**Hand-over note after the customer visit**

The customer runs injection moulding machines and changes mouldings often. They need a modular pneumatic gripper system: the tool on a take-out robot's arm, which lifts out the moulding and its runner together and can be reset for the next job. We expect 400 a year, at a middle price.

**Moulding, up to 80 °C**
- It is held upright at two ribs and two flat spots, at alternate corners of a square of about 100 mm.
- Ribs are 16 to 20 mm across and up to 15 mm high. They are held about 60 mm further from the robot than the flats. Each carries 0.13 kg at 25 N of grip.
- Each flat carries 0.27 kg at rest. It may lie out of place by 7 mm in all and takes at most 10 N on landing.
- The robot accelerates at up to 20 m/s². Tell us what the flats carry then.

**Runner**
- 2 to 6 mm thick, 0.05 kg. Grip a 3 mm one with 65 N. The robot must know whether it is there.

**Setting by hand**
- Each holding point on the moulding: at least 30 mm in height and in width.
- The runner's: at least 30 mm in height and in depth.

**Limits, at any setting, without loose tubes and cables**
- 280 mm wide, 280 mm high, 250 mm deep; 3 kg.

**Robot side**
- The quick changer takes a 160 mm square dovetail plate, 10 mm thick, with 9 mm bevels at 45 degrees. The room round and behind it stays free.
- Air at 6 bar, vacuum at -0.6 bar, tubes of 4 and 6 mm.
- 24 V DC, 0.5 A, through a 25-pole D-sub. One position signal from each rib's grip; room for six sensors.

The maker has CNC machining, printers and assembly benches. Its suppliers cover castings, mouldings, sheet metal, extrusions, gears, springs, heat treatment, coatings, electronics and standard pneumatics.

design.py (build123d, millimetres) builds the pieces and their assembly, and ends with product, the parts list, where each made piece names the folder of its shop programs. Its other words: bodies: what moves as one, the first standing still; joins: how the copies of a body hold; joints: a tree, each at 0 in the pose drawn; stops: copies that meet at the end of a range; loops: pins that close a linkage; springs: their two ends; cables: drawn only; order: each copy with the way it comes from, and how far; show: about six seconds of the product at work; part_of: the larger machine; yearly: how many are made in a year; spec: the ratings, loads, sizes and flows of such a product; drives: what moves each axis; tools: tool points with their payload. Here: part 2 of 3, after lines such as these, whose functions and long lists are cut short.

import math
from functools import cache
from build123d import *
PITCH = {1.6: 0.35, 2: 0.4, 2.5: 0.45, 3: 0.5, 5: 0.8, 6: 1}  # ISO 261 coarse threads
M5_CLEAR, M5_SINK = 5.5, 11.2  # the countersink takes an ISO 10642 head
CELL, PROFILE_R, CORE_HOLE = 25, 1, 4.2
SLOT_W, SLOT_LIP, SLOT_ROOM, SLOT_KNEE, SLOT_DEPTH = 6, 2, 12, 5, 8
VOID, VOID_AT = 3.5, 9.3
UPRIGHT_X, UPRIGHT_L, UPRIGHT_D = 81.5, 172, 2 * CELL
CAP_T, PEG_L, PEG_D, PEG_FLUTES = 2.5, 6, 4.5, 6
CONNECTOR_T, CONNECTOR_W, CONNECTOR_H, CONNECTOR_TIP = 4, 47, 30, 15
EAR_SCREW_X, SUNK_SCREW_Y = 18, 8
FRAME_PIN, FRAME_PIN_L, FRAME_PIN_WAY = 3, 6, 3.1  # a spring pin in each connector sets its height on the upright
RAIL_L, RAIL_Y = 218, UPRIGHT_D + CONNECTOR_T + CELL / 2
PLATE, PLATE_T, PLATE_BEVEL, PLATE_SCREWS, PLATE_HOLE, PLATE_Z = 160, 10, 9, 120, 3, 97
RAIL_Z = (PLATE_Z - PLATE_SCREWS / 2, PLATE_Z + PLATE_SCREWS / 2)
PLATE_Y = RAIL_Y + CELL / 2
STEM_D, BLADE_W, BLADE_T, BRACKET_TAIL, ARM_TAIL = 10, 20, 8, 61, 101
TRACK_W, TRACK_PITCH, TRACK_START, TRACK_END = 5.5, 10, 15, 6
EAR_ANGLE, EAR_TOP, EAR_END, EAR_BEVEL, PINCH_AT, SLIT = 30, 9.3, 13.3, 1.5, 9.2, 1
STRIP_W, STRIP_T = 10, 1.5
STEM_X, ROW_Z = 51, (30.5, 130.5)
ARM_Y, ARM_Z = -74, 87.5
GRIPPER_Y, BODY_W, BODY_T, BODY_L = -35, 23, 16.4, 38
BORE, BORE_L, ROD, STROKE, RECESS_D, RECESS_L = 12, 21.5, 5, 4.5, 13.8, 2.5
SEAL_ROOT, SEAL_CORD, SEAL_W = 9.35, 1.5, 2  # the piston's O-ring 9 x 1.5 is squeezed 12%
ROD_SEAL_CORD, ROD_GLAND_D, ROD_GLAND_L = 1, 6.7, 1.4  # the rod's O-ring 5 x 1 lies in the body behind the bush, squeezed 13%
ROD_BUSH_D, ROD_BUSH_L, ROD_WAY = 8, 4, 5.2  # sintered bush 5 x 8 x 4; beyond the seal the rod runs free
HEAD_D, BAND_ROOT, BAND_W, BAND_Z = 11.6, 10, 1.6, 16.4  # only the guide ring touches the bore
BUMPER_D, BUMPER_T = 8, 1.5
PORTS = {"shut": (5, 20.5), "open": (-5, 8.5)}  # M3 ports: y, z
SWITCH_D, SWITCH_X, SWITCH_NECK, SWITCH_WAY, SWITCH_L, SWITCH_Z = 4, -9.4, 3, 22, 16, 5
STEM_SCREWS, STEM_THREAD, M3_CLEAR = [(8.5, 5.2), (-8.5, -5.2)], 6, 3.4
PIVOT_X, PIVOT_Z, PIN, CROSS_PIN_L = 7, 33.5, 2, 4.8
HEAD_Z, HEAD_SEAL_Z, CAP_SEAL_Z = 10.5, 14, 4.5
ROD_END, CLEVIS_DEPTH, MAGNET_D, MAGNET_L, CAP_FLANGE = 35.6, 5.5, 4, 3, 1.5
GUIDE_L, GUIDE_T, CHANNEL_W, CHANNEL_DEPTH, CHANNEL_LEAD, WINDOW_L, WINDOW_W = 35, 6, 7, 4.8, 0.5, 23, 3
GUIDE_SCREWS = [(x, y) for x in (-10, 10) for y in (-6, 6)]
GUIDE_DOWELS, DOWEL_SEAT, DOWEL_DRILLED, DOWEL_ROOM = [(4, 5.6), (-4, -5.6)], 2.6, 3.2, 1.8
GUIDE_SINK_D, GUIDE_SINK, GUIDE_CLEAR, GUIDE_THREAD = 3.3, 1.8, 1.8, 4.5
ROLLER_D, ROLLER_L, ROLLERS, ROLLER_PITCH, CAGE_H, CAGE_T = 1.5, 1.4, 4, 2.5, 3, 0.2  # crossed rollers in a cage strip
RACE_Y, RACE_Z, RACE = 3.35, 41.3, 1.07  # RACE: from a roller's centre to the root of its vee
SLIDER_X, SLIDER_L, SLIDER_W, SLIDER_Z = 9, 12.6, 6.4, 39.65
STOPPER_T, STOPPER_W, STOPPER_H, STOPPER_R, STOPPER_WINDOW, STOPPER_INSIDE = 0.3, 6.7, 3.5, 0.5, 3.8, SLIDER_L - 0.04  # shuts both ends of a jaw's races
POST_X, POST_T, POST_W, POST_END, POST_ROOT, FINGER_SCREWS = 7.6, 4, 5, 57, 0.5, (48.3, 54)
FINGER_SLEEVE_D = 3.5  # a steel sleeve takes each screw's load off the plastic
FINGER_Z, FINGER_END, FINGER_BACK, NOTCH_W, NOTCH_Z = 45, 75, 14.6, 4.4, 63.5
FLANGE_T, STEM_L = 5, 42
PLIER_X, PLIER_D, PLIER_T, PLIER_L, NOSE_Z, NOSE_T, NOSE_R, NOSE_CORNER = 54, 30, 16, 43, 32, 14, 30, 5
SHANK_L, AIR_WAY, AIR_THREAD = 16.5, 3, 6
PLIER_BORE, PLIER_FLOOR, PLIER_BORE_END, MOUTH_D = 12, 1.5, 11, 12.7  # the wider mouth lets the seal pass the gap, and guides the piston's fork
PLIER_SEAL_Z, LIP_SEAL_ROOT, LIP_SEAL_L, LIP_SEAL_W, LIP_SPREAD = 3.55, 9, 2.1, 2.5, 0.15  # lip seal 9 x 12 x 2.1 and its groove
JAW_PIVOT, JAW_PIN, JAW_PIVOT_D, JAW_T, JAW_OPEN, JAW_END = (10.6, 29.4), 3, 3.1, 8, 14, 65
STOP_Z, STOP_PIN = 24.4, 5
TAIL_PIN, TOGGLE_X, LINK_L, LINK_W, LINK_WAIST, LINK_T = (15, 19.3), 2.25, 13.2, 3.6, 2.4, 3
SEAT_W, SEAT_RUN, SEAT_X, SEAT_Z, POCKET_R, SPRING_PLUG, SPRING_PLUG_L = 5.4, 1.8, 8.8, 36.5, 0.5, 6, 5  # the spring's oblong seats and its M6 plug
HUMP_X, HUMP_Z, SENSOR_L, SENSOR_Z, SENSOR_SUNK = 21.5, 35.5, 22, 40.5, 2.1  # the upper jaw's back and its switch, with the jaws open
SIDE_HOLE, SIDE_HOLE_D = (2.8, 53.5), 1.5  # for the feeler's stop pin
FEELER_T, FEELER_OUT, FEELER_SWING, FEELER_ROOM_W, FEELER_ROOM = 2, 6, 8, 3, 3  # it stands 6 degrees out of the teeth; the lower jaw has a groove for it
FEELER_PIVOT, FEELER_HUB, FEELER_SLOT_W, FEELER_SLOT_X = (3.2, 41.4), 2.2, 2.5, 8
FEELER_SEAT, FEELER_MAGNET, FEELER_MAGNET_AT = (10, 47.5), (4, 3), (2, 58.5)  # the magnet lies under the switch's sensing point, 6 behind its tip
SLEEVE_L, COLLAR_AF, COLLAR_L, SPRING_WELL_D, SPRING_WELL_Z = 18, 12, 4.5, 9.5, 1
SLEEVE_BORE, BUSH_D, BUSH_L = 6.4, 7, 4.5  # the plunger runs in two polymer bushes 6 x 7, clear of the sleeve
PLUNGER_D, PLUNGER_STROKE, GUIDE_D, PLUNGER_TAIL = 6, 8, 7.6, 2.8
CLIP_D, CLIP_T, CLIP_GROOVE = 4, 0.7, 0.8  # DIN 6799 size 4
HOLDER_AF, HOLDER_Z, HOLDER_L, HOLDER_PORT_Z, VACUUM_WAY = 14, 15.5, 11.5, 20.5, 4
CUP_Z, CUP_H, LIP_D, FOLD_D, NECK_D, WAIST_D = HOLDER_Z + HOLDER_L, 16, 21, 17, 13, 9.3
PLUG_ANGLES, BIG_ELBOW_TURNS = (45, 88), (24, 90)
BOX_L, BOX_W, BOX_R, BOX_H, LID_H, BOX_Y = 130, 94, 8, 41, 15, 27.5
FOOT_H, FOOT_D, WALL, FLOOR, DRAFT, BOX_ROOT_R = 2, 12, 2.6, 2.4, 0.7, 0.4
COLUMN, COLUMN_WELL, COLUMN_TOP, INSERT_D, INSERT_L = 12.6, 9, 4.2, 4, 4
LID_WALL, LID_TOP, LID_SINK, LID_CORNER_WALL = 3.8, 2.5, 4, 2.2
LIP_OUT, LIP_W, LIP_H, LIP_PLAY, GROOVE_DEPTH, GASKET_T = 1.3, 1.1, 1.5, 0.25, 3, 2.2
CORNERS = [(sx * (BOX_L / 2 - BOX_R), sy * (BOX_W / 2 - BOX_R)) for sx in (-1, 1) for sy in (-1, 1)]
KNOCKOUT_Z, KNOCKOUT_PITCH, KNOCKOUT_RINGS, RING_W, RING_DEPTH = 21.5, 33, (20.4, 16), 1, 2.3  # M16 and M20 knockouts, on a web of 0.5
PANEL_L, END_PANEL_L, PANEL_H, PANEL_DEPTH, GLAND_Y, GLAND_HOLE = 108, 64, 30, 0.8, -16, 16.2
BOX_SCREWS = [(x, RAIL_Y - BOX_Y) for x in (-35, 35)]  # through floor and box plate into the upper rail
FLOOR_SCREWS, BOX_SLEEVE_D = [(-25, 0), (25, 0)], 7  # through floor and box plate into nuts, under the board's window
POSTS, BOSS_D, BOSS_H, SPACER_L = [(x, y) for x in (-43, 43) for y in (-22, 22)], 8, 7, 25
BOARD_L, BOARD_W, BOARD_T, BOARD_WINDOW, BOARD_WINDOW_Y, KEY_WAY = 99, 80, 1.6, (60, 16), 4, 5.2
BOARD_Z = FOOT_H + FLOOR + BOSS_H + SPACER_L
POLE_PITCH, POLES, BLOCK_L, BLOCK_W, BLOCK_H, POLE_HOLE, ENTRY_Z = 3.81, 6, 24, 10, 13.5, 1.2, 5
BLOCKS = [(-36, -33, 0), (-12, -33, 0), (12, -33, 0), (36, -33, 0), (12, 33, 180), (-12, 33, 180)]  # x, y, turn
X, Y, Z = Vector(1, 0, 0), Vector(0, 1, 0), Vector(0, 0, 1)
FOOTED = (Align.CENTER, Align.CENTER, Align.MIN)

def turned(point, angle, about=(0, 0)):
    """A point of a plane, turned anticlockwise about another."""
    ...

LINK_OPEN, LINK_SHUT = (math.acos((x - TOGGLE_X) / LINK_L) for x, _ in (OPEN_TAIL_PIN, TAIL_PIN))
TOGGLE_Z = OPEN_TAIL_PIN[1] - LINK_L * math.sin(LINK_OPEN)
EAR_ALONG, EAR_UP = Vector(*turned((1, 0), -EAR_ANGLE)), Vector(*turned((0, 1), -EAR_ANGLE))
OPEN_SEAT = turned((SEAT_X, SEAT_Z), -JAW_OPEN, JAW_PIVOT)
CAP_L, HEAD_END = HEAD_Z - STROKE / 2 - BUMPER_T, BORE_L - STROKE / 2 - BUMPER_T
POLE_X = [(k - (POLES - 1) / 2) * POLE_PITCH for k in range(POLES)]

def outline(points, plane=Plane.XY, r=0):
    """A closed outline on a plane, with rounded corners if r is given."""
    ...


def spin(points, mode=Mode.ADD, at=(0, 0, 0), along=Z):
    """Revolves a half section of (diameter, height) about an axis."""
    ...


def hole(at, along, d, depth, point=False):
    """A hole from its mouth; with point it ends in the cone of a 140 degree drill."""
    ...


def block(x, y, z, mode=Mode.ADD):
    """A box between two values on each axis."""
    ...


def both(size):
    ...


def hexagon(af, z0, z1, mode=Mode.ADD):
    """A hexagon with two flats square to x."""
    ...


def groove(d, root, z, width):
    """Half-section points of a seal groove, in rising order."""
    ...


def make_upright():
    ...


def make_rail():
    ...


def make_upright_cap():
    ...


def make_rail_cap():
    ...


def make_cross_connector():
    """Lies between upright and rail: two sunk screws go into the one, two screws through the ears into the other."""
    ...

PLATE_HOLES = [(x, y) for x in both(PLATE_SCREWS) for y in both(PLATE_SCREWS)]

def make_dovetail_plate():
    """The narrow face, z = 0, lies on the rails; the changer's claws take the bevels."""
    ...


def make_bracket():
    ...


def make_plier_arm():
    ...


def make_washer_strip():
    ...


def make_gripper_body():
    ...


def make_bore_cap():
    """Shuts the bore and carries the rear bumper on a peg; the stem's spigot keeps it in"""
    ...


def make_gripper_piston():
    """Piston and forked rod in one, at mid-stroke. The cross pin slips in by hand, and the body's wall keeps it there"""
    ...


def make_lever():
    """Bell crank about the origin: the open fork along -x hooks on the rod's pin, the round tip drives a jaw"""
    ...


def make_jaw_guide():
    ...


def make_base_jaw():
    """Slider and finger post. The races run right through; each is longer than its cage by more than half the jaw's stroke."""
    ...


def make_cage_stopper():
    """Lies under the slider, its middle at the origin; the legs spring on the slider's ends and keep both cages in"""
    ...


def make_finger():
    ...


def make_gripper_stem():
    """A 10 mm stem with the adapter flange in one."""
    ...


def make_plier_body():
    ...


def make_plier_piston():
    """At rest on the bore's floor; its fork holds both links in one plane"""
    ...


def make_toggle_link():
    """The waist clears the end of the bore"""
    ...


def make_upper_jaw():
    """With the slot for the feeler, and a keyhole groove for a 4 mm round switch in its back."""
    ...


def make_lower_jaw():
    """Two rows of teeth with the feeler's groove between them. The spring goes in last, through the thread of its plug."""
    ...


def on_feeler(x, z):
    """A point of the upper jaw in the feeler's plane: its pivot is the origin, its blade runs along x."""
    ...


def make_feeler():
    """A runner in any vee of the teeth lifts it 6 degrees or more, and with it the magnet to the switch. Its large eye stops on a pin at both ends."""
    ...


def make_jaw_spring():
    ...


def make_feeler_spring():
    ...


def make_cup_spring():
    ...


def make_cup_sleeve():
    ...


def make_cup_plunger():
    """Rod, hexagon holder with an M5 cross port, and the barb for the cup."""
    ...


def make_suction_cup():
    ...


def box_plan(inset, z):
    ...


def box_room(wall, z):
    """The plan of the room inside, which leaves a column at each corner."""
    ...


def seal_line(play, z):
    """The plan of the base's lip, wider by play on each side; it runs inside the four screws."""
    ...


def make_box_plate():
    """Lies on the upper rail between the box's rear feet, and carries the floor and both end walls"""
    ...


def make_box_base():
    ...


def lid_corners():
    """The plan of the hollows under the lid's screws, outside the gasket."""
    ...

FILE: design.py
def make_box_lid():
    """The rim lies on z = 0."""
    seat = LID_H - LID_SINK
    with BuildPart() as part:
        extrude(box_plan(0, 0), LID_H, taper=DRAFT)
        fillet(part.edges().group_by(Axis.Z)[-1], 1.2)
        extrude(box_room(LID_WALL, 0), LID_H - LID_TOP, taper=DRAFT, mode=Mode.SUBTRACT)
        fillet(part.edges().filter_by_position(Axis.Z, LID_H - LID_TOP - 0.01, LID_H - LID_TOP + 0.01), BOX_ROOT_R)
        extrude(seal_line(LIP_PLAY, 0), GROOVE_DEPTH, mode=Mode.SUBTRACT)
        extrude(lid_corners(), seat - LID_TOP, dir=Z, taper=1, mode=Mode.SUBTRACT)
        for x, y in CORNERS:
            well = COLUMN_WELL - 0.6
            spin([(0, 0), (M3_CLEAR, 0), (M3_CLEAR, seat), (well - 0.3, seat), (well, LID_H), (0, LID_H)], Mode.SUBTRACT, (x, y, 0))
    return part.part


def make_board():
    """Sensor distributor: eight channels in the front row, the main cable in the rear row; the leads come up through the window."""
    with BuildPart() as part:
        with BuildSketch():
            RectangleRounded(BOARD_L, BOARD_W, 2)
            with Locations((0, BOARD_WINDOW_Y)):
                RectangleRounded(*BOARD_WINDOW, 3, mode=Mode.SUBTRACT)
            with Locations(*[(x, y + KEY_WAY / 2) for x, y in BOX_SCREWS]):  # a key reaches the box's screws through these
                SlotCenterToCenter(KEY_WAY, KEY_WAY, rotation=90, mode=Mode.SUBTRACT)
            with Locations(*POSTS):
                Circle(3.2 / 2, mode=Mode.SUBTRACT)
            with Locations(*[(x + u, y) for x, y, _ in BLOCKS for u in POLE_X]):
                Circle(POLE_HOLE / 2, mode=Mode.SUBTRACT)
        extrude(amount=BOARD_T)
    return part.part


# ---------------------------------------------------------------- bought parts


@cache
def cap_screw(d, length):
    head, key = {1.6: (3, 1.5), 2: (3.8, 1.5), 2.5: (4.5, 2), 3: (5.5, 2.5), 5: (8.5, 4)}[d]
    with BuildPart() as part:
        spin([(0, -length), (0.76 * d, -length), (d, 0.12 * d - length), (d, 0), (head, 0), (head, 0.9 * d), (head - 0.16 * d, d), (0, d)])
        hexagon(key, 0.45 * d, d, Mode.SUBTRACT)
    return part.part


@cache
def sunk_screw(length):
    with BuildPart() as part:
        spin([(0, -length), (4, -length), (5, 0.5 - length), (5, -3.1), (M5_SINK, 0), (0, 0)])
        hexagon(3, -2.2, 0, Mode.SUBTRACT)
    return part.part


@cache
def pan_screw(length):
    with BuildPart() as part:
        spin([(0, -length), (2.3, -length), (3, 0.36 - length), (3, 0), (5.6, 0), (5.6, 1.1), (4.8, 1.9), (3.2, 2.4), (0, 2.4)])
        block(both(3), both(0.7), (1, 2.4), Mode.SUBTRACT)
        block(both(0.7), both(3), (1, 2.4), Mode.SUBTRACT)
    return part.part


@cache
def set_screw(d, length):
    tip, key = {2: (1.5, 0.9), 6: (4.8, 3)}[d]
    with BuildPart() as part:
        spin([(0, -length), (tip, -length), (d, (d - tip) / 2 - length), (d, 0), (0, 0)])
        hexagon(key, -0.39 * length, 0, Mode.SUBTRACT)
    return part.part


def make_lock_nut():
    with BuildPart() as part:
        hexagon(8, 0, 4.7)
        spin([(0, 4.7), (7.5, 4.7), (7.5, 5.6), (6.4, 6.2), (0, 6.2)])
        hole((0, 0, 0), Z, 5, 6.2)
    return part.part


def make_cross_pin():
    """A needle roller along z; its round ends lie within the rod's diameter."""
    with BuildPart() as part:
        Sphere(CROSS_PIN_L / 2)
        Cylinder(PIN / 2, CROSS_PIN_L, mode=Mode.INTERSECT)
    return part.part


ROLLER_X = [(k - (ROLLERS - 1) / 2) * ROLLER_PITCH for k in range(ROLLERS)]


def make_roller_cage():
    with BuildPart() as part:
        with BuildSketch(Plane.XZ):
            RectangleRounded(ROLLERS * ROLLER_PITCH, CAGE_H, 0.5)
            with Locations(*[(x, 0) for x in ROLLER_X]):
                Rectangle(ROLLER_D, 2 * RACE, mode=Mode.SUBTRACT)
        extrude(amount=CAGE_T / 2, both=True)
    return part.part


def make_guide_ring():
    with BuildPart() as part:
        spin(groove(BORE - 0.04, BAND_ROOT, 0, BAND_W - 0.1))
        block((-BORE, 0), both(0.6), both(BAND_W), Mode.SUBTRACT)
    return part.part


def make_feeler_magnet():
    with BuildPart() as part:
        Box(*FEELER_MAGNET, FEELER_T, align=FOOTED)
    return part.part


@cache
def dowel(d, length):
    with BuildPart() as part:
        spin([(0, 0), (0.8 * d, 0), (d, 0.1 * d), (d, length - 0.1 * d), (0.8 * d, length), (0, length)])
    return part.part


@cache
def ring(bore, outside, z0, z1):
    with BuildPart() as part:
        spin([(bore, z0), (outside, z0), (outside, z1), (bore, z1)])
    return part.part


@cache
def o_ring(bore, cord):
    """As it is when free."""
    with BuildPart() as part:
        Torus((bore + cord) / 2, cord / 2)
    return part.part


def make_lip_seal():
    """The lips face -z, and are drawn spread as when free."""
    root, bore, end = LIP_SEAL_ROOT, PLIER_BORE, LIP_SEAL_L / 2
    with BuildPart() as part:
        spin([(root, end), (root, 0), (root - 2 * LIP_SPREAD, 0.3 - end), (root + 0.5, -end), ((root + bore) / 2 - 0.3, 0), ((root + bore) / 2 + 0.3, 0), (bore - 0.5, -end),
              (bore + 2 * LIP_SPREAD, 0.3 - end), (bore - 0.1, 0), (bore - 0.1, end)])
    return part.part


def make_clip():
    with BuildPart() as part:
        spin([(CLIP_D, 0), (9, 0), (9, CLIP_T), (CLIP_D, CLIP_T)])
        extrude(outline([(0, 1.67), (2, 1.67), (5, 3), (5, -3), (2, -1.67), (0, -1.67)]), CLIP_T, dir=Z, mode=Mode.SUBTRACT)
    return part.part


NUT_TOP, NUT_BOTTOM, NUT_BALL = -0.4, -5.5, 2


def slot_nut(places, d=5):
    """z = 0 is the profile's face, x runs along the slot. A sprung ball bears on the slot's slope, so that the nut stays where it is put."""
    length = both(TRACK_PITCH * len(places))
    with BuildPart() as part:
        block(length, both(SLOT_ROOM - 1), (NUT_BOTTOM, -SLOT_LIP))
        chamfer(part.edges().filter_by(Axis.X).group_by(Axis.Z)[0], 1)
        block(length, both(SLOT_W - 0.2), (-SLOT_LIP, NUT_TOP))
        with Locations((length[1] - NUT_BALL, SLOT_ROOM / 2 - NUT_BALL, NUT_BOTTOM)):
            Sphere(NUT_BALL / 2, rotation=(0, 90, 0))
        for x in places:
            hole((x, 0, 0), -Z, d, SLOT_DEPTH)
    return part.part


ELBOWS = {3: dict(af=6, hex=5, rise=11.5, body=7.4, run=17, tube=4, way=1.5), 5: dict(af=8, hex=4.5, rise=12, body=10.6, run=14, tube=6, way=2.5)}

SWIVEL_L = 3


def elbow(d):
    """Swivel body of a push-in elbow; the tube leaves along +x."""
    e = ELBOWS[d]
    with BuildPart() as part:
        spin([(0, e["hex"]), (e["af"] + 0.4, e["hex"]), (e["af"] + 0.4, e["rise"]), (0, e["rise"])])
        with Locations((0, 0, e["rise"])):
            Sphere(e["body"] / 2 - 0.1, rotation=(0, 90, 0))
        spin([(0, 0), (e["body"] - 0.5, 0), (e["body"] - 0.5, 4), (e["body"], 5), (e["body"], e["run"] - 3), (e["tube"] + 2, e["run"] - 3), (e["tube"] + 2, e["run"] - 1.5),
              (e["body"], e["run"] - 1.5), (e["body"], e["run"] - 0.4), (e["body"] - 0.8, e["run"]), (0, e["run"])], at=(0, 0, e["rise"]), along=X)
        block((0, 5), both(e["body"]), [e["rise"] + z for z in both(e["body"] / 4)])  # a rib on each side
        hole((0, 0, 0), Z, e["way"], e["rise"] + 0.5)
        hole((0, 0, e["hex"]), Z, e["af"] - 2, SWIVEL_L)
        hole((e["run"], 0, e["rise"]), -X, e["tube"], e["run"] + 1)
    return part.part


def elbow_stud(d):
    e = ELBOWS[d]
    with BuildPart() as part:
        spin([(0, -3.5 if d == 5 else -3), (d, -3.5 if d == 5 else -3), (d, 0), (e["af"] - 0.4, 0), (e["af"] - 0.4, 0.6), (0, 0.6)])
        hexagon(e["af"], 0.6, e["hex"])
        spin([(0, 0), (e["af"] - 2, 0), (e["af"] - 2, SWIVEL_L), (0, SWIVEL_L)], at=(0, 0, e["hex"]))
        hole((0, 0, -d), Z, e["way"], d + e["rise"])
    return part.part


FITTING_L = 13.5


def make_straight_fitting():
    with BuildPart() as part:
        spin([(0, -4), (5, -4), (5, 0), (12, 0), (13.8, 0.8), (13.8, 10), (11.6, 11), (11.6, FITTING_L - 0.6), (10.4, FITTING_L), (0, FITTING_L)])
        hexagon(12, -4, FITTING_L, Mode.INTERSECT)
        hole((0, 0, -4), Z, 2.5, 8)
        hole((0, 0, FITTING_L), -Z, 6, 11)
    return part.part


def make_release_ring():
    with BuildPart() as part:
        spin([(6, 0), (8.4, 0), (8.4, 0.6), (12.4, 0.6), (12.4, 2), (11.2, 2.6), (6, 2.6)])
    return part.part


def make_port_plug():
    with BuildPart() as part:
        spin([(0, -3.5), (5, -3.5), (5, 1), (8, 1), (9.2, 1.4), (9.2, 4.2), (7.8, 4.8), (0, 4.8)])
        hexagon(8, -4, 5, Mode.INTERSECT)
    return part.part


BRANCH_PITCH, BRANCH_L, BRANCH_T, BRANCH_EYE = 8.5, 14, 8.4, 8


def make_branch():
    """Push-in Y for 4 mm tube: one comes in along +z, two leave side by side, with the eye for a screw between them."""
    with BuildPart() as part:
        with BuildSketch():
            SlotCenterToCenter(BRANCH_PITCH, BRANCH_T)
        extrude(amount=BRANCH_L)
        spin([(0, -BRANCH_L), (8.2, -BRANCH_L), (8.2, 0), (0, 0)])
        for x in both(BRANCH_PITCH):
            hole((x, 0, BRANCH_L), -Z, 4, BRANCH_L - 2)
        hole((0, 0, -BRANCH_L), Z, 4, BRANCH_L + 2)
        block(both(BRANCH_PITCH), both(2.6), (1.5, 4), Mode.SUBTRACT)
        hole((0, -BRANCH_T / 2, BRANCH_EYE), Y, 3.2, BRANCH_T)
    return part.part


SWITCH_SCREW_AT = 2.5  # from the switch's tip


def round_switch(length):
    """Magnetic switch for a 4 mm round groove, whose neck opens toward -x."""
    with BuildPart() as part:
        spin([(0, 0), (SWITCH_D - 0.1, 0), (SWITCH_D - 0.1, length), (0, length)])
        block((-2.2, 0), both(SWITCH_NECK - 0.2), (0, length))
        hole((-3, 0, length - SWITCH_SCREW_AT), X, 2, 6)
    return part.part


def make_switch():
    return round_switch(SWITCH_L)


def make_sprue_sensor():
    return round_switch(SENSOR_L)


GLAND_L, GLAND_BORE = 22.5, 9


def make_gland():
    """M16 x 1.5, for cables of 4 to 10."""
    with BuildPart() as part:
        spin([(0, -8), (16, -8), (16, 0), (23, 0), (23, 3), (16, 3), (16, 5), (22.6, 5), (22.6, 15), (21.6, 18.5), (19, 21.3), (15, GLAND_L), (0, GLAND_L)])
        hexagon(20.6, -8, GLAND_L, Mode.INTERSECT)
        for k in range(0, 360, 60):
            with BuildSketch(Plane((0, 0, 13.5), x_dir=Z, z_dir=(*turned((1, 0), k), 0)).offset(10.3)):
                with GridLocations(0, 1.4, 1, 6):
                    Rectangle(13, 0.6)
            extrude(amount=-0.4, mode=Mode.SUBTRACT)
        hole((0, 0, -8), Z, GLAND_BORE, GLAND_L + 8)
    return part.part


LEAD_WAYS = [(-2.2, 1.7, 2.8), (0.9, 2.4, 2.8), (0.3, -1.8, 4.2)]  # place and diameter of each lead in the right gland
SPARE_WAYS = [(*turned((2.4, 0), k), 2.8) for k in (90, 210, 330)]  # in the front gland, plugged until a lead needs them


def make_gland_insert(ways=LEAD_WAYS):
    """Seals and grips the three sensor leads, each in a hole of its own"""
    with BuildPart() as part:
        with BuildSketch(Plane.XY.offset(GLAND_L - 10)):
            Circle(GLAND_BORE / 2 + 0.2)
            for x, y, d in ways:
                with Locations((x, y)):
                    Circle(d / 2, mode=Mode.SUBTRACT)
        extrude(amount=8)
    return part.part


def make_gland_nut():
    with BuildPart() as part:
        hexagon(20, 0, 4.5)
        hole((0, 0, 0), Z, 16, 4.5)
    return part.part


def make_spacer():
    with BuildPart() as part:
        hexagon(5.5, 0, SPACER_L)
        spin([(0, -6), (3, -6), (3, 0), (0, 0)])
        hole((0, 0, SPACER_L), -Z, 3, 7)
    return part.part


def make_gasket():
    """Foamed in the lid's groove, drawn as thick as it is when free."""
    with BuildPart() as part:
        extrude(seal_line(LIP_PLAY, GROOVE_DEPTH - GASKET_T), GASKET_T)
    return part.part


def make_terminal_block():
    """The wires enter from +y."""
    with BuildPart() as part:
        block(both(BLOCK_L - 0.2), both(BLOCK_W), (0, BLOCK_H - 1))
        block(both(BLOCK_L - 2), (-1, 1), (BLOCK_H - 2, BLOCK_H), Mode.SUBTRACT)
        for x in POLE_X:
            spin([(0, -3), (1, -3), (1, 0), (0, 0)], at=(x, 0, 0))
            hole((x, BLOCK_W / 2, ENTRY_Z), -Y, 2.4, 6)
            block((x - 0.8, x + 0.8), (-BLOCK_W / 2, 0), (BLOCK_H - 6.5, BLOCK_H), Mode.SUBTRACT)
    return part.part


def make_terminal_pushers():
    with BuildPart() as part:
        block(both(BLOCK_L - 2), (-1, 1), (BLOCK_H - 2, BLOCK_H - 1))
        for x in POLE_X:
            block((x - 0.8, x + 0.8), (-BLOCK_W / 2 - 0.2, 0), (BLOCK_H - 4.5, BLOCK_H - 1.5))
            block((x - 1.6, x + 1.6), (-2, 3), (BLOCK_H - 1, BLOCK_H))
    return part.part


HOOD_W, HOOD_H, HOOD_T, HOOD_EARS, JACK_PITCH, HOOD_SCREWS = 39, 42, 15, 54, 47.04, (14.5, 24)  # D-sub size B, 25 poles


def make_hood_half():
    """One half of the plug's hood; the cable enters at the top."""
    front = Plane.XZ.offset(HOOD_T / 2)
    half = [(HOOD_W / 2, 0), (HOOD_W / 2, 29), (12.5, HOOD_H)]
    with BuildPart() as part:
        extrude(outline(half + [(-x, z) for x, z in reversed(half)], Plane.XZ, r=1), HOOD_T / 2, dir=-Y)
        fillet(part.edges().group_by(Axis.Y)[0], 0.8)
        block(both(HOOD_EARS), (-5.5, 0), (0, 9))
        chamfer([e for e in part.edges().filter_by(Axis.Z) if abs(e.center().X) > HOOD_W / 2 + 1 and e.center().Y < -1], 1.5)
        block(both(30), (-HOOD_T / 2, -6.3), (-3, 1))
        with BuildSketch(Plane.XY.offset(HOOD_H)):
            Circle(6)
            Rectangle(12, 6, align=(Align.CENTER, Align.MAX), mode=Mode.INTERSECT)
        extrude(amount=2.5)
        extrude(outline([(-18, 0), (18, 0), (18, 19), (10.5, 20), (10.5, HOOD_H - 3), (-10.5, HOOD_H - 3), (-10.5, 20), (-18, 19)], Plane.XZ), 4.7, dir=-Y, mode=Mode.SUBTRACT)
        hole((0, 0, HOOD_H - 4), Z, 8.6, 7)
        extrude(outline([(-13, 8), (13, 8), (13, 16), (-13, 16)], front, r=0.6), 0.6, dir=Y, mode=Mode.SUBTRACT)
        for k in range(9):
            wide, z = min(10, 11.5 - 0.6 * k), 22.5 + 1.7 * k
            block((-wide, wide), (-HOOD_T / 2, 0.6 - HOOD_T / 2), (z, z + 1), Mode.SUBTRACT)
        for side in (-1, 1):
            hole((side * JACK_PITCH / 2, 0, 0), Z, 3, 9)
            hole((side * HOOD_SCREWS[0], 0, HOOD_SCREWS[1]), -Y, 2.6, HOOD_T)
            with BuildSketch(front):
                with Locations((side * HOOD_SCREWS[0], HOOD_SCREWS[1])):
                    RegularPolygon(3.1, 6, rotation=30)
            extrude(amount=-2.5, mode=Mode.SUBTRACT)
    return part.part


def make_hood_nut():
    with BuildPart() as part:
        hexagon(5, 0, 2)
        hole((0, 0, 0), Z, 2.5, 2)
    return part.part


def make_plug_insert():
    with BuildPart() as part:
        with BuildSketch():
            RectangleRounded(53, 12.5, 1.5)
        extrude(amount=-1)
        block(both(35.8), both(9.2), (0, 5))
        extrude(outline([(-20.2, -4.7), (20.2, -4.7), (18.6, 4.7), (-18.6, 4.7)], r=2.4), 7, dir=-Z)
        extrude(outline([(-19.6, -4.2), (19.6, -4.2), (18.1, 4.2), (-18.1, 4.2)], Plane.XY.offset(-1), r=2), 6, dir=-Z, mode=Mode.SUBTRACT)
        with BuildSketch(Plane.XY.offset(-1)):
            with Locations(*[((k - 12) * 1.385, 1.42 if k % 2 else -1.42) for k in range(25)]):
                Circle(0.5)
        extrude(amount=-5)
        for x in both(JACK_PITCH):
            hole((x, 0, 0), -Z, 3, 1)
    return part.part


def make_jack_screw():
    with BuildPart() as part:
        spin([(0, -4), (2.8, -4), (2.8, 9), (5, 9), (5, 10.4), (3.6, 11.2), (0, 11.2)])
        block(both(6), both(0.7), (10.2, 11.2), Mode.SUBTRACT)
    return part.part


def make_coupling_plug():
    with BuildPart() as part:
        spin([(3, 0), (6.6, 0), (8.6, 1), *[p for k in (3, 6, 9) for p in groove(8.6, 7, k, 1)], (9.6, 12), (9.6, 24), (3, 24)])
    return part.part


def make_coupling_nut():
    with BuildPart() as part:
        spin([(4.2, 24), (9, 24), (10, 24.5), (10, 29.5), (9, 30), (4.2, 30)])
        with BuildSketch(Plane.XY.offset(24)):
            with PolarLocations(5, 24):
                Rectangle(0.5, 0.5, rotation=45)
        extrude(amount=6, mode=Mode.SUBTRACT)
    return part.part


def make_coupling_socket():
    with BuildPart() as part:
        spin([(4.2, 30), (9.4, 30), (9.4, 39), (6.4, 47), (4.2, 47)])
    return part.part


def make_label_sleeve():
    """Clear marker sleeve with its label pocket, threaded on a lead."""
    with BuildPart() as part:
        with BuildSketch():
            Circle(2.8)
            with Locations((3.4, 0)):
                RectangleRounded(2.4, 6, 0.6)
            Circle(2.2, mode=Mode.SUBTRACT)
        extrude(amount=11.5, both=True)
    return part.part


# ---------------------------------------------------------------- places


def place(origin, x, z):
    return Location(Plane(origin, x_dir=x, z_dir=z))


def spot(frame, *point):
    return (frame * Pos(*point)).position


def way(frame, direction):
    return spot(frame, *direction) - frame.position


def switch_screw_at(length):
    """The set screw of a round switch, with its tip on the groove's floor."""
    return place((SWITCH_D / 2 - 3, 0, length - SWITCH_SCREW_AT), Y, -X)


def across(x, z, length):
    """A dowel that lies along y, centred."""
    return place((x, -length / 2, z), X, Y)


SIDES = (-1, 1)
INNER_X = UPRIGHT_X - CELL / 2
# Stations: upper left and lower right hold the grippers, upper right and lower left the cups, the fifth the plier
STATIONS = ["upper left", "lower right", "upper right", "lower left", "plier arm"]
SEATS = [(-1, ROW_Z[1], -1), (1, ROW_Z[0], -1), (1, ROW_Z[1], -1), (-1, ROW_Z[0], 1)]  # side, height, where the pinch screw's head is
BLADES = [place((s * STEM_X, -BLADE_T / 2, z), -s * X, (-s * X).cross(up * Z)) for s, z, up in SEATS] + [place((INNER_X - BLADE_T / 2, ARM_Y, ARM_Z), -Y, -X)]
FEET = [place((s * UPRIGHT_X, 0, z), Z, -Y) for s, z, _ in SEATS] + [place((INNER_X, CELL / 2, ARM_Z), Z, -X)]
PINCH = place(EAR_ALONG * PINCH_AT + EAR_UP * EAR_TOP, EAR_ALONG, EAR_UP)
CROSSINGS = [place((s * UPRIGHT_X, UPRIGHT_D, z), X, Y) for z in RAIL_Z for s in SIDES]
PLATE_AT = place((0, PLATE_Y, PLATE_Z), X, Y)
GRIPPERS = [place((s * STEM_X, GRIPPER_Y, z), s * Z, -Y) for s, z, _ in SEATS[:2]]
HALVES = [g * Rot(0, 0, turn) for g in GRIPPERS for turn in (0, 180)]
CAGES = [h * Pos(SLIDER_X, s * RACE_Y, RACE_Z) for h in HALVES for s in SIDES]
CROSSED = [place((x, 0, 0), X, (0, 1, 1 if k % 2 else -1)) for k, x in enumerate(ROLLER_X)]
ELBOW_TURNS = (43, 35)
SMALL_ELBOWS = [g * place((BODY_W / 2, y, z), -Z, X) * Rot(0, 0, turn) for g, turn in zip(GRIPPERS, ELBOW_TURNS) for y, z in PORTS.values()]
CUPS = [place((s * STEM_X, -BLADE_T, z), X, -Y) * Rot(0, 0, turn) for (s, z, _), turn in zip(SEATS[2:], PLUG_ANGLES)]
BIG_ELBOWS = [c * place((-HOLDER_AF / 2, 0, HOLDER_PORT_Z), -Z, -X) * Rot(0, 0, turn) for c, turn in zip(CUPS, BIG_ELBOW_TURNS)]
PLUGS = [c * place((HOLDER_AF / 2, 0, HOLDER_PORT_Z), Y, X) for c in CUPS]
PLIER = place((PLIER_X, ARM_Y, ARM_Z), Z, -X)
PLIER_HALVES = [PLIER * Rot(0, 0, turn) for turn in (0, 180)]
JAWS = [h * Pos(JAW_PIVOT[0], 0, JAW_PIVOT[1]) * Rot(0, JAW_OPEN, 0) * Pos(-JAW_PIVOT[0], 0, -JAW_PIVOT[1]) for h in PLIER_HALVES]
LINKS = [h * place((TOGGLE_X, -LINK_T / 2, TOGGLE_Z), (math.cos(LINK_OPEN), 0, math.sin(LINK_OPEN)), Y) for h in PLIER_HALVES]
SPRING_AT = PLIER * place((-OPEN_SEAT[0], 0, OPEN_SEAT[1]), Y, X)
FEELER = JAWS[0] * place((FEELER_PIVOT[0], -FEELER_T / 2, FEELER_PIVOT[1]), Z, Y)
FEELER_SPRING_AT = JAWS[0] * place((FEELER_SEAT[0], 0, FEELER_SEAT[1]), Y, -X)
SENSOR = PLIER * place((HUMP_X - SENSOR_SUNK, 0, SENSOR_Z), -X, Z)
SWITCHES = [g * Pos(SWITCH_X, 0, SWITCH_Z) for g in GRIPPERS]
FITTING = PLIER * place((0, 0, -SHANK_L), Y, -Z)
BOX = Pos(0, BOX_Y, RAIL_Z[1] + CELL / 2)
GLANDS = [BOX * place((s * BOX_L / 2, GLAND_Y, KNOCKOUT_Z), Y, s * X) for s in SIDES] + [BOX * place((0, -BOX_W / 2, KNOCKOUT_Z), X, -Y)]
GLAND_WALL = WALL + (BOX_H - KNOCKOUT_Z + 10) * math.tan(math.radians(DRAFT))
TERMINALS = [BOX * Pos(x, y, BOARD_Z + BOARD_T) * Rot(0, 0, turn) for x, y, turn in BLOCKS]
HOOD = Pos(-128.5, -26, 48) * Rot(0, 0, 21) * Rot(0, 2, 0)
COUPLING = place((58, -64, 58), (37, -30, 0), (30, 37, -6))
SLEEVES = [place((140, 14, 183), (23, 0, 9), (9, -4, -23)), place((96.5, -10.5, 63), (13, -6, 0), (-6, -13, -18))]
BRANCH_Z, BRANCH_TILT = 108, 15  # both branches lie on one screw in the right upright's rear slot
BRANCH_SEAT = place((UPRIGHT_X, UPRIGHT_D, BRANCH_Z), Z, Y)
BRANCHES = [Pos(UPRIGHT_X, UPRIGHT_D + (k + 0.5) * BRANCH_T, BRANCH_Z) * Rot(0, -90 - BRANCH_TILT, 0) * Pos(0, 0, -BRANCH_EYE) for k in range(2)]
SINGLE_NUTS = ([c * place((0, s * SUNK_SCREW_Y, 0), Y, Z) for c in CROSSINGS for s in SIDES]
               + [c * place((s * EAR_SCREW_X, 0, CONNECTOR_T), X, -Z) for c in CROSSINGS for s in SIDES]
               + [PLATE_AT * Pos(x, y, 0) for x, y in PLATE_HOLES] + [BOX * Pos(x, y, 0) for x, y in BOX_SCREWS])

if __name__ == "__main__":
    upright, rail, upright_cap, rail_cap, connector = make_upright(), make_rail(), make_upright_cap(), make_rail_cap(), make_cross_connector()
    single_nut, twin_nut, bracket, strip = slot_nut([0]), slot_nut(both(TRACK_PITCH)), make_bracket(), make_washer_strip()
    body, cap, piston, lever, guide = make_gripper_body(), make_bore_cap(), make_gripper_piston(), make_lever(), make_jaw_guide()
    jaw, finger, stem, switch, link = make_base_jaw(), make_finger(), make_gripper_stem(), make_switch(), make_toggle_link()
    cross_pin, guide_ring, cage, stopper, lock_nut = make_cross_pin(), make_guide_ring(), make_roller_cage(), make_cage_stopper(), make_lock_nut()
    sleeve, plunger, cup_spring, cup, clip, plug = make_cup_sleeve(), make_cup_plunger(), make_cup_spring(), make_suction_cup(), make_clip(), make_port_plug()
    small_stud, small_elbow, big_stud, big_elbow, branch = elbow_stud(3), elbow(3), elbow_stud(5), elbow(5), make_branch()
    gland, gland_nut, spacer, terminal, pushers = make_gland(), make_gland_nut(), make_spacer(), make_terminal_block(), make_terminal_pushers()
    hood, hood_nut, jack_screw, label = make_hood_half(), make_hood_nut(), make_jack_screw(), make_label_sleeve()
    assembly = Compound(children=[
        *[Pos(s * UPRIGHT_X, UPRIGHT_D / 2, CAP_T) * upright for s in SIDES],  # Upright
        *[place((-RAIL_L / 2, RAIL_Y, z), Y, X) * rail for z in RAIL_Z],  # Rail
        *[place((s * UPRIGHT_X, UPRIGHT_D / 2, z), X, up) * upright_cap for z, up in ((CAP_T, -Z), (CAP_T + UPRIGHT_L, Z)) for s in SIDES],  # Upright cap
        *[place((s * RAIL_L / 2, RAIL_Y, z), Y, s * X) * rail_cap for s in SIDES for z in RAIL_Z],  # Rail cap
        *[c * connector for c in CROSSINGS],  # Cross connector
        *[c * Pos(VOID_AT, 0, CONNECTOR_T) * ring(FRAME_PIN - 1.2, FRAME_PIN + 0.04, -FRAME_PIN_L, 0) for c in CROSSINGS],  # Connector pin
        *[c * Pos(0, s * SUNK_SCREW_Y, CONNECTOR_T) * sunk_screw(10) for c in CROSSINGS for s in SIDES],  # Connector screw
        *[c * place((s * EAR_SCREW_X, 0, 0), X, -Z) * cap_screw(5, 10) for c in CROSSINGS for s in SIDES],  # Ear screw
        PLATE_AT * make_dovetail_plate(),  # Dovetail plate-1
        *[PLATE_AT * Pos(x, y, PLATE_T) * sunk_screw(16) for x, y in PLATE_HOLES],  # Plate screw
        *[n * single_nut for n in SINGLE_NUTS],  # Slot nut
        *[f * twin_nut for f in FEET],  # Twin slot nut
        *[b * bracket for b in BLADES[:4]],  # Bracket
        BLADES[4] * make_plier_arm(),  # Plier arm-1
        *[f * Pos(0, 0, BLADE_T) * strip for f in FEET],  # Washer strip
        *[f * Pos(x, 0, BLADE_T + STRIP_T) * cap_screw(5, 16) for f in FEET for x in both(TRACK_PITCH)],  # Bracket screw
        *[b * PINCH * cap_screw(5, 16) for b in BLADES],  # Pinch screw
        *[g * stem for g in GRIPPERS],  # Gripper stem
        *[g * place((x, y, -FLANGE_T), X, -Z) * cap_screw(3, 10) for g in GRIPPERS for x, y in STEM_SCREWS],  # Stem screw
        *[g * body for g in GRIPPERS],  # Gripper body
        *[g * cap for g in GRIPPERS],  # Bore cap

        *[g * Pos(0, 0, CAP_SEAL_Z) * o_ring(10.5, SEAL_CORD) for g in GRIPPERS],  # Cap seal
        *[g * piston for g in GRIPPERS],  # Gripper piston
        *[g * Pos(0, 0, HEAD_SEAL_Z) * o_ring(9, SEAL_CORD) for g in GRIPPERS],  # Piston seal
        *[g * Pos(0, 0, BAND_Z) * guide_ring for g in GRIPPERS],  # Guide ring
        *[g * Pos(0, 0, z) * ring(ROD - 0.2, BUMPER_D, 0, BUMPER_T) for g in GRIPPERS for z in (CAP_L, HEAD_END)],  # Bumper
        *[g * Pos(0, 0, BORE_L) * ring(ROD, ROD_BUSH_D + 0.03, 0, ROD_BUSH_L) for g in GRIPPERS],  # Rod bush
        *[g * Pos(0, 0, BORE_L + ROD_BUSH_L + ROD_GLAND_L / 2) * o_ring(ROD, ROD_SEAL_CORD) for g in GRIPPERS],  # Rod seal
        *[g * Pos(0, 0, HEAD_Z + 0.2) * dowel(MAGNET_D, MAGNET_L) for g in GRIPPERS],  # Magnet
        *[g * across(0, PIVOT_Z, 0) * cross_pin for g in GRIPPERS],  # Cross pin
        *[h * place((PIVOT_X, 0, PIVOT_Z), X, -Y) * lever for h in HALVES],  # Lever
        *[h * across(PIVOT_X, PIVOT_Z, 16) * dowel(PIN, 16) for h in HALVES],  # Lever pin
        *[g * guide for g in GRIPPERS],  # Jaw guide
        *[g * Pos(x, y, BODY_L - DOWEL_SEAT) * dowel(PIN, 4) for g in GRIPPERS for x, y in GUIDE_DOWELS],  # Guide dowel
        *[g * Pos(x, y, BODY_L + GUIDE_T - GUIDE_SINK) * cap_screw(1.6, 8) for g in GRIPPERS for x, y in GUIDE_SCREWS],  # Guide screw
        *[h * jaw for h in HALVES],  # Base jaw
        *[h * Pos(SLIDER_X, 0, SLIDER_Z - STOPPER_T) * stopper for h in HALVES],  # Cage stopper
        *[c * cage for c in CAGES],  # Roller cage
        *[c * r * Pos(0, 0, -ROLLER_L / 2) * dowel(ROLLER_D, ROLLER_L) for c in CAGES for r in CROSSED],  # Roller
        *[h * finger for h in HALVES],  # Finger
        *[h * place((POST_X + POST_T, 0, z), Y, X) * ring(2.7, FINGER_SLEEVE_D, 0, FINGER_BACK - POST_X - POST_T) for h in HALVES for z in FINGER_SCREWS],  # Finger sleeve
        *[h * place((FINGER_BACK, 0, z), Y, X) * ring(2.7, 5, 0, 0.5) for h in HALVES for z in FINGER_SCREWS],  # Finger washer
        *[h * place((FINGER_BACK, 0, z), Y, X) * ring(2.6, 5.1, 0.5, 1.1) for h in HALVES for z in FINGER_SCREWS],  # Lock washer
        *[h * place((FINGER_BACK + 1.1, 0, z), Y, X) * cap_screw(2.5, 8) for h in HALVES for z in FINGER_SCREWS],  # Finger screw
        *[s * switch for s in SWITCHES],  # Switch
        *[s * switch_screw_at(SWITCH_L) * set_screw(2, 3) for s in SWITCHES],  # Switch screw
        *[e * small_stud for e in SMALL_ELBOWS],  # Small elbow stud
        *[e * small_elbow for e in SMALL_ELBOWS],  # Small elbow
        PLIER * make_plier_body(),  # Plier body-1
        PLIER * make_plier_piston(),  # Plier piston-1
        PLIER * Pos(0, 0, PLIER_SEAL_Z) * make_lip_seal(),  # Plier seal-1
        *[h * across(TOGGLE_X, TOGGLE_Z, JAW_T) * dowel(PIN, JAW_T) for h in PLIER_HALVES],  # Toggle pin
        *[j * across(*TAIL_PIN, JAW_T) * dowel(PIN, JAW_T) for j in JAWS],  # Toggle pin
        *[k * link for k in LINKS],  # Toggle link
        JAWS[0] * make_upper_jaw(),  # Upper jaw-1
        JAWS[1] * make_lower_jaw(),  # Lower jaw-1
        *[h * across(*JAW_PIVOT, 14) * dowel(JAW_PIN, 14) for h in PLIER_HALVES],  # Jaw pin
        PLIER * across(0, STOP_Z, PLIER_T) * dowel(STOP_PIN, PLIER_T),  # Stop pin-1
        SPRING_AT * make_jaw_spring(),  # Jaw spring-1
        SPRING_AT * place((0, 0, -SPRING_PLUG_L), X, -Z) * set_screw(SPRING_PLUG, SPRING_PLUG_L),  # Spring plug-1
        FEELER * make_feeler(),  # Feeler-1
        FEELER * Pos(*on_feeler(*FEELER_MAGNET_AT)) * make_feeler_magnet(),  # Feeler magnet-1
        JAWS[0] * across(*FEELER_PIVOT, JAW_T) * dowel(PIN, JAW_T),  # Feeler pin-1
        JAWS[0] * across(*SIDE_HOLE, JAW_T) * ring(SIDE_HOLE_D - 0.6, SIDE_HOLE_D + 0.04, 0, JAW_T),  # Feeler stop-1
        FEELER_SPRING_AT * make_feeler_spring(),  # Feeler spring-1
        SENSOR * make_sprue_sensor(),  # Sprue sensor-1
        SENSOR * switch_screw_at(SENSOR_L) * set_screw(2, 3),  # Sensor screw-1
        FITTING * make_straight_fitting(),  # Straight fitting-1
        FITTING * Pos(0, 0, FITTING_L) * make_release_ring(),  # Release ring-1
        *[c * sleeve for c in CUPS],  # Cup sleeve
        *[c * Pos(0, 0, z) * ring(PLUNGER_D + 0.03, BUSH_D + 0.04, 0, BUSH_L) for c in CUPS for z in (-SLEEVE_L, SPRING_WELL_Z - BUSH_L)],  # Cup bush
        *[c * plunger for c in CUPS],  # Cup plunger
        *[c * Pos(0, 0, SPRING_WELL_Z) * cup_spring for c in CUPS],  # Cup spring
        *[c * Pos(0, 0, -SLEEVE_L - CLIP_T) * clip for c in CUPS],  # Clip
        *[c * Pos(0, 0, CUP_Z) * cup for c in CUPS],  # Suction cup
        *[p * ring(5, 7.8, -0.1, 1.1) for p in PLUGS],  # Plug seal
        *[p * plug for p in PLUGS],  # Port plug
        *[e * big_stud for e in BIG_ELBOWS],  # Big elbow stud
        *[e * big_elbow for e in BIG_ELBOWS],  # Big elbow
        *[b * branch for b in BRANCHES],  # Branch
        BRANCH_SEAT * slot_nut([0], 3),  # Branch nut-1
        BRANCH_SEAT * Pos(0, 0, 2 * BRANCH_T) * cap_screw(3, 22),  # Branch screw-1
        BOX * make_box_plate(),  # Box plate-1
        BOX * make_box_base(),  # Box base-1
        *[BOX * Pos(x, y, FOOT_H) * ring(5.3, BOX_SLEEVE_D, 0, FLOOR) for x, y in BOX_SCREWS + FLOOR_SCREWS],  # Box sleeve
        *[BOX * Pos(x, y, FOOT_H + FLOOR) * ring(5.3, 9, 0, 1) for x, y in BOX_SCREWS + FLOOR_SCREWS],  # Sealing washer
        *[BOX * Pos(x, y, FOOT_H + FLOOR + 1) * cap_screw(5, 12) for x, y in BOX_SCREWS + FLOOR_SCREWS],  # Box screw
        *[BOX * place((x, y, 0), X, -Z) * lock_nut for x, y in FLOOR_SCREWS],  # Box nut
        *[BOX * Pos(x, y, BOX_H) * ring(3, INSERT_D, -INSERT_L, 0) for x, y in CORNERS],  # Insert
        *[BOX * Pos(x, y, BOARD_Z - SPACER_L) * ring(3, INSERT_D, -INSERT_L, 0) for x, y in POSTS],  # Insert
        *[BOX * Pos(x, y, BOARD_Z - SPACER_L) * spacer for x, y in POSTS],  # Spacer
        BOX * Pos(0, 0, BOARD_Z) * make_board(),  # Board-1
        *[BOX * Pos(x, y, BOARD_Z + BOARD_T) * pan_screw(6) for x, y in POSTS],  # Board screw
        *[t * terminal for t in TERMINALS],  # Terminal block
        *[t * pushers for t in TERMINALS],  # Terminal pushers
        *[g * gland for g in GLANDS],  # Gland
        GLANDS[1] * make_gland_insert(),  # Gland insert-1
        GLANDS[2] * make_gland_insert(SPARE_WAYS),  # Spare insert-1
        *[GLANDS[2] * Pos(x, y, GLAND_L - 10) * dowel(d + 0.04, 10) for x, y, d in SPARE_WAYS],  # Lead plug
        *[g * place((0, 0, -GLAND_WALL), Y, -Z) * gland_nut for g in GLANDS],  # Gland nut
        BOX * Pos(0, 0, BOX_H) * make_gasket(),  # Gasket-1
        BOX * Pos(0, 0, BOX_H) * make_box_lid(),  # Box lid-1
        *[BOX * Pos(x, y, BOX_H + LID_H - LID_SINK) * pan_screw(16) for x, y in CORNERS],  # Lid screw
        *[HOOD * Rot(0, 0, turn) * hood for turn in (0, 180)],  # Hood half
        *[HOOD * place((s * HOOD_SCREWS[0], HOOD_T / 2 - 2.5, HOOD_SCREWS[1]), X, Y) * cap_screw(2.5, 12) for s in SIDES],  # Hood screw
        *[HOOD * place((s * HOOD_SCREWS[0], 2.5 - HOOD_T / 2, HOOD_SCREWS[1]), X, -Y) * hood_nut for s in SIDES],  # Hood nut
        HOOD * make_plug_insert(),  # Plug insert-1
        *[HOOD * Pos(x, 0, 0) * jack_screw for x in both(JACK_PITCH)],  # Jack screw
        COUPLING * make_coupling_plug(),  # Coupling plug-1
        COUPLING * make_coupling_nut(),  # Coupling nut-1
        COUPLING * make_coupling_socket(),  # Coupling socket-1
        *[s * label for s in SLEEVES],  # Label sleeve
    ])


# ---------------------------------------------------------------- the product


def copies(name, *numbers):
    return [f"{name}-{n}" for n in numbers]


def each(name, count, k):
    """The copies of a piece that belong to the k-th unit, from 0, when a unit has count of them."""
    return copies(name, *range(k * count + 1, (k + 1) * count + 1))


def made(material, finish):
    return {"material": material, "finish": finish}


def bought(name, finish, material, grams, *threads):
    return {"bought": name, "finish": finish, "material": material, "grams": grams, **({"threads": list(threads)} if threads else {})}


def thread(male, d, start, end, pitch=None):
    return {"male": male, "d": d, "pitch": pitch or PITCH[d], "from": list(start), "to": list(end)}


def put(names, source, travel):
    return {"put": [names] if isinstance(names, str) else names, "from": source, "travel": travel}


ALUMINIUM, STRONG_ALUMINIUM, ANODISED, BRIGHT = "aluminium 6061-T6", "aluminium 7075-T6", "anodised aluminium", "zinc steel"
SMALL_PUSH_IN, BIG_PUSH_IN = "push-in elbow fitting M3 for 4 mm tube", "push-in elbow fitting M5 for 6 mm tube"
STRAIGHT_PUSH_IN, D_SUB = "push-in straight fitting M5 for 6 mm tube", "D-sub plug, 25 poles, with metal hood"
TERMINAL, M8 = "PCB spring terminal block, 6 poles at 3.81, 160 V 6 A", "M8 cable coupling, 3 poles, 30 V 3 A"
ENCLOSURE, ROUND_SWITCH = "stock enclosure 130 x 94 x 56 with M16 and M20 knockouts", "magnetic cylinder switch, PNP, 24 V 10 mA, for a 4 mm round groove"
ROLLER_STRIP = "crossed-roller cage strip, 4 rollers 1.5, graded in steps of 0.005"
pieces = {
    "Upright": made("aluminium 6063-T6", ANODISED),
    "Rail": made("aluminium 6063-T6", ANODISED),
    "Upright cap": made("ABS", "black plastic"),
    "Rail cap": made("ABS", "black plastic"),
    "Cross connector": made(ALUMINIUM, ANODISED),
    "Dovetail plate": made(ALUMINIUM, ANODISED),
    "Bracket": made(STRONG_ALUMINIUM, ANODISED),
    "Plier arm": made(STRONG_ALUMINIUM, ANODISED),
    "Washer strip": made("stainless steel 304", "stainless steel"),
    "Box plate": made("steel DC01", BRIGHT),
    "Gripper stem": made(STRONG_ALUMINIUM, ANODISED),
    "Gripper body": made(ALUMINIUM, ANODISED),
    "Bore cap": made(ALUMINIUM, "aluminium"),
    "Gripper piston": made("stainless steel 303", "stainless steel"),
    "Lever": made("case-hardening steel 16MnCr5", "blackened steel"),
    "Jaw guide": made("case-hardening steel 16MnCr5", "steel"),
    "Base jaw": made("case-hardening steel 16MnCr5", "steel"),
    "Cage stopper": {**made("stainless steel 304", "stainless steel"), "flexible": True},
    "Finger": made("ASA", "#1746b8 plastic"),
    "Plier body": made(ALUMINIUM, ANODISED),
    "Plier piston": made("phosphor bronze", "bronze"),
    "Toggle link": made("alloy steel 42CrMo4", "blackened steel"),
    "Upper jaw": made(STRONG_ALUMINIUM, "#161719 anodised"),
    "Lower jaw": made(STRONG_ALUMINIUM, "#161719 anodised"),
    "Jaw spring": made("spring steel", "steel"),
    "Feeler": made("stainless steel 304", "stainless steel"),
    "Feeler spring": made("stainless steel 304", "stainless steel"),
    "Cup sleeve": made("free-cutting steel 11SMnPb30", "nickel"),
    "Cup plunger": made("brass C360", "nickel"),
    "Cup spring": made("stainless steel 304", "stainless steel"),
    "Suction cup": made("silicone", "#e6e3dc plastic"),
    "Board": made("FR4", "green"),
}
for name, piece in pieces.items():
    piece["folder"] = name.lower().replace(" ", "_")
pieces |= {name: {"bought": standard} for name, standard in {
    "Connector screw": "ISO10642 M5x10", "Ear screw": "ISO4762 M5x10", "Plate screw": "ISO10642 M5x16", "Bracket screw": "ISO4762 M5x16",
    "Pinch screw": "ISO4762 M5x16", "Stem screw": "ISO4762 M3x10", "Guide screw": "ISO4762 M1.6x8", "Finger screw": "ISO4762 M2.5x8",
    "Switch screw": "ISO4026 M2x3", "Sensor screw": "ISO4026 M2x3", "Spring plug": "ISO4026 M6x5", "Branch screw": "ISO4762 M3x22",
    "Box screw": "ISO4762 M5x12", "Box nut": "ISO7040 M5", "Board screw": "ISO7045 M3x6", "Hood screw": "ISO4762 M2.5x12", "Hood nut": "ISO4032 M2.5",
    "Lid screw": "ISO7045 M3x16", "Insert": "INSERT M3x4", "Cap seal": "ORING 10.5x1.5", "Piston seal": "ORING 9x1.5", "Rod seal": "ORING 5x1",
    "Magnet": "MAGNET 4x3", "Clip": "DIN6799 4"}.items()}
for name in pieces:
    if name.endswith((" screw", " nut")):
        pieces[name]["finish"] = BRIGHT
pieces |= {name: bought(f"hardened dowel pin ISO 8734 {d} x {length}", "steel", "bearing steel 100Cr6", round(0.0062 * d * d * length, 2)) for name, (d, length) in {
    "Lever pin": (PIN, 16), "Guide dowel": (PIN, 4), "Toggle pin": (PIN, JAW_T), "Feeler pin": (PIN, JAW_T), "Jaw pin": (JAW_PIN, 14), "Stop pin": (STOP_PIN, PLIER_T)}.items()}
for name in ("Stop pin", "Jaw pin", "Feeler pin", "Guide screw", "Spring plug"):
    pieces[name]["finish"] = "blackened steel"
pieces |= {
    "Slot nut": bought("T-slot nut M5 with a sprung ball, slot 6", BRIGHT, "steel", 2.8, thread(False, 5, (0, 0, NUT_TOP), (0, 0, NUT_BOTTOM))),
    "Branch nut": bought("T-slot nut M3 with a sprung ball, slot 6", BRIGHT, "steel", 3.2, thread(False, 3, (0, 0, NUT_TOP), (0, 0, NUT_BOTTOM))),
    "Twin slot nut": bought("T-slot nut with two M5 threads and a sprung ball, slot 6", BRIGHT, "steel", 5.6,
                            *[thread(False, 5, (x, 0, NUT_TOP), (x, 0, NUT_BOTTOM)) for x in both(TRACK_PITCH)]),
    "Connector pin": bought("spring pin ISO 8752 3 x 6", "blackened steel", "spring steel", 0.2),
    "Feeler stop": bought("spring pin ISO 8752 1.5 x 8", "steel", "spring steel", 0.07),
    "Cross pin": bought("hardened needle roller 2 x 4.8 with round ends", "steel", "bearing steel 100Cr6", 0.11),
    "Rod bush": bought("sintered bronze bush ISO 2795 5 x 8 x 4, oiled", "bronze", "sintered bronze", 0.85),
    "Guide ring": {**bought("split piston guide ring 12 x 10 x 1.5", "white plastic", "acetal", 0.07), "flexible": True},
    "Bumper": bought("urethane bumper washer 5 x 8 x 1.5, 90 Shore A", "#d8b45a rubber", "TPU", 0.06),
    "Finger sleeve": bought("spacer sleeve 2.7 x 3.5 x 3", BRIGHT, "steel", 0.09),
    "Feeler magnet": bought("block magnet 4 x 3 x 2, magnetised lengthwise", "nickel", "NdFeB", 0.18),
    "Cup bush": bought("dry-running polymer bush 6 x 7 x 4.5", "#e8dc9a plastic", "acetal", 0.07),
    "Box base": bought(f"base of a {ENCLOSURE}, drilled for four M5 screws", "#c9cccb plastic", "PC", 94),
    "Box lid": bought(f"smoked lid of a {ENCLOSURE}", "#0c1a30 clear plastic", "PC", 60),
    "Box sleeve": bought("compression limiter 5.3 x 7 x 2.4", BRIGHT, "steel", 0.3),
    "Finger washer": bought("washer ISO 7092 M2.5", BRIGHT, "steel", 0.05),
    "Lock washer": bought("spring lock washer DIN 127 M2.5", BRIGHT, "spring steel", 0.07),
    "Roller": bought(ROLLER_STRIP, "steel", "bearing steel 100Cr6", 0.02),
    "Roller cage": bought(ROLLER_STRIP, "stainless steel", "stainless steel 304", 0.03),
    "Plier seal": bought("low-friction pneumatic piston lip seal 9 x 12 x 2.1, NBR", "black rubber", "rubber NBR", 0.1),
    **{name: bought(f"{ROUND_SWITCH}, {length} long", finish, "PBT", grams, thread(False, 2, (-2.2, 0, length - SWITCH_SCREW_AT), (1.9, 0, length - SWITCH_SCREW_AT)))
       for name, length, finish, grams in (("Switch", SWITCH_L, "#e4e0d2 plastic", 0.6), ("Sprue sensor", SENSOR_L, "black plastic", 0.8))},
    "Small elbow stud": bought(SMALL_PUSH_IN, "nickel", "brass", 1.2, thread(True, 3, (0, 0, 0), (0, 0, -3))),
    "Small elbow": bought(SMALL_PUSH_IN, "#ecebe6 plastic", "PBT", 1),
    "Big elbow stud": bought(BIG_PUSH_IN, "nickel", "brass", 2.2, thread(True, 5, (0, 0, 0), (0, 0, -3.5))),
    "Big elbow": bought(BIG_PUSH_IN, "#dedbd2 plastic", "PBT", 2),
    "Straight fitting": bought(STRAIGHT_PUSH_IN, "nickel", "brass", 9, thread(True, 5, (0, 0, 0), (0, 0, -4))),
    "Release ring": bought(STRAIGHT_PUSH_IN, "#5f86d8 plastic", "acetal", 0.3),
    "Port plug": bought("hexagon blanking plug M5", "nickel", "brass", 2.5, thread(True, 5, (0, 0, 1), (0, 0, -3.5))),
    "Plug seal": bought("sealing washer M5, FKM, 1.2 thick", "#d9531e plastic", "rubber FKM", 0.06),
    "Sealing washer": bought("bonded seal M5, 5.3 x 9 x 1, steel with an outer NBR lip", BRIGHT, "steel", 0.25),
    "Branch": bought("push-in Y-branch for 4 mm tube", "#ecebe6 plastic", "PBT", 2.5),
    "Spacer": bought("hexagon spacer M3 x 25, male and female", "brass", "brass", 5, thread(True, 3, (0, 0, 0), (0, 0, -6)),
                     thread(False, 3, (0, 0, SPACER_L), (0, 0, SPACER_L - 7))),
    "Terminal block": bought(TERMINAL, "#2f8a62 plastic", "PA66", 4),
    "Terminal pushers": bought(TERMINAL, "#f07d2a plastic", "PA66", 0.4),
    "Gland": bought("cable gland M16 x 1.5, IP68", "#dcdcd4 plastic", "PA6", 8, thread(True, 16, (0, 0, 0), (0, 0, -8), 1.5)),
    "Gland insert": bought("three-hole sealing insert for an M16 gland", "black rubber", "rubber NBR", 0.4),
    "Spare insert": bought("sealing insert for an M16 gland, three holes of 2.8", "black rubber", "rubber NBR", 0.5),
    "Lead plug": bought("plug 2.8 x 10 for a gland's sealing insert", "black plastic", "PA6", 0.07),
    "Gland nut": bought("lock nut M16 x 1.5", "#dcdcd4 plastic", "PA6", 1, thread(False, 16, (0, 0, 0), (0, 0, 4.5), 1.5)),
    "Gasket": bought("foamed polyurethane gasket, which comes in the enclosure's lid", "black rubber", "foam", 0.6),
    "Hood half": bought(D_SUB, "chrome", "metallised ABS", 9),
    "Plug insert": bought(D_SUB, "nickel", "steel", 11),
    "Jack screw": bought(D_SUB, BRIGHT, "steel", 0.9),
    "Coupling plug": bought(M8, "black plastic", "PA6", 3),
    "Coupling nut": bought(M8, "nickel", "brass", 2),
    "Coupling socket": bought(M8, "#4fae7b plastic", "PA6", 2),
    "Label sleeve": bought("cable marker sleeve 23 mm", "clear", "PVC", 0.6),
}

bodies, joints, stops, loops, springs, drives, tools = {"frame": ["Upright-1"]}, [], [], [], [], [], []
joins = [[f"Upright cap-{k + 1}", f"Upright-{k % 2 + 1}", "press"] for k in range(4)] + [[f"Rail cap-{k + 1}", f"Rail-{k % 2 + 1}", "press"] for k in range(4)]
joins += [[f"Insert-{k + 1}", "Box base-1", "press"] for k in range(8)]  # the enclosure comes with them melted in
joins += [["Gasket-1", "Box lid-1", "glue"]]
joins += [[f"Connector pin-{k + 1}", f"Cross connector-{k + 1}", "press"] for k in range(4)]
joins += [["Spare insert-1", "Gland-3", "clamp"]] + [[name, "Spare insert-1", "press"] for name in copies("Lead plug", 1, 2, 3)]
joins += [["Gland insert-1", "Gland-2", "clamp"]] + [[f"Terminal block-{k + 1}", "Board-1", "solder"] for k in range(len(BLOCKS))]
# The pins set the rails 120 apart, the plate's sunk screws square the frame, and only then are the ear screws drawn tight from the front.
# Frame and bracket screws take 5 N m; pinch screws and box screws 3 N m.
order = [
    {"put": ["Upright-1", "Upright-2"]},
    put(copies("Slot nut", *range(1, 9)) + copies("Twin slot nut", 1, 2, 3, 4, 5) + ["Branch nut-1"], Z, UPRIGHT_L + 10),
    put(each("Cross connector", 4, 0), Y, 20),
    put(each("Connector pin", 4, 0), Y, 10),
    put(each("Connector screw", 8, 0), Y, 20),
    {"group": "lower rail", "steps": [{"put": ["Rail-1"]}, put(copies("Slot nut", 9, 10, 11, 12, 18, 20), X, RAIL_L + 10)]},
    put("@lower rail", Y, 30),
    {"group": "upper rail", "steps": [{"put": ["Rail-2"]}, put(copies("Slot nut", 13, 14, 15, 16, 17, 19, 21, 22), X, RAIL_L + 10)]},
    put("@upper rail", Y, 30),
    put(each("Ear screw", 8, 0), -Y, 70),
    put("Branch-1", Y, 15), put("Branch-2", Y, 15), put("Branch screw-1", Y, 25),
    put("Dovetail plate-1", Y, 30),
    put(each("Plate screw", 4, 0), Y, 30),
    put(copies("Upright cap", 1, 2), -Z, 15), put(copies("Upright cap", 3, 4), Z, 15),
    put(copies("Rail cap", 1, 2), -X, 15), put(copies("Rail cap", 3, 4), X, 15),
]
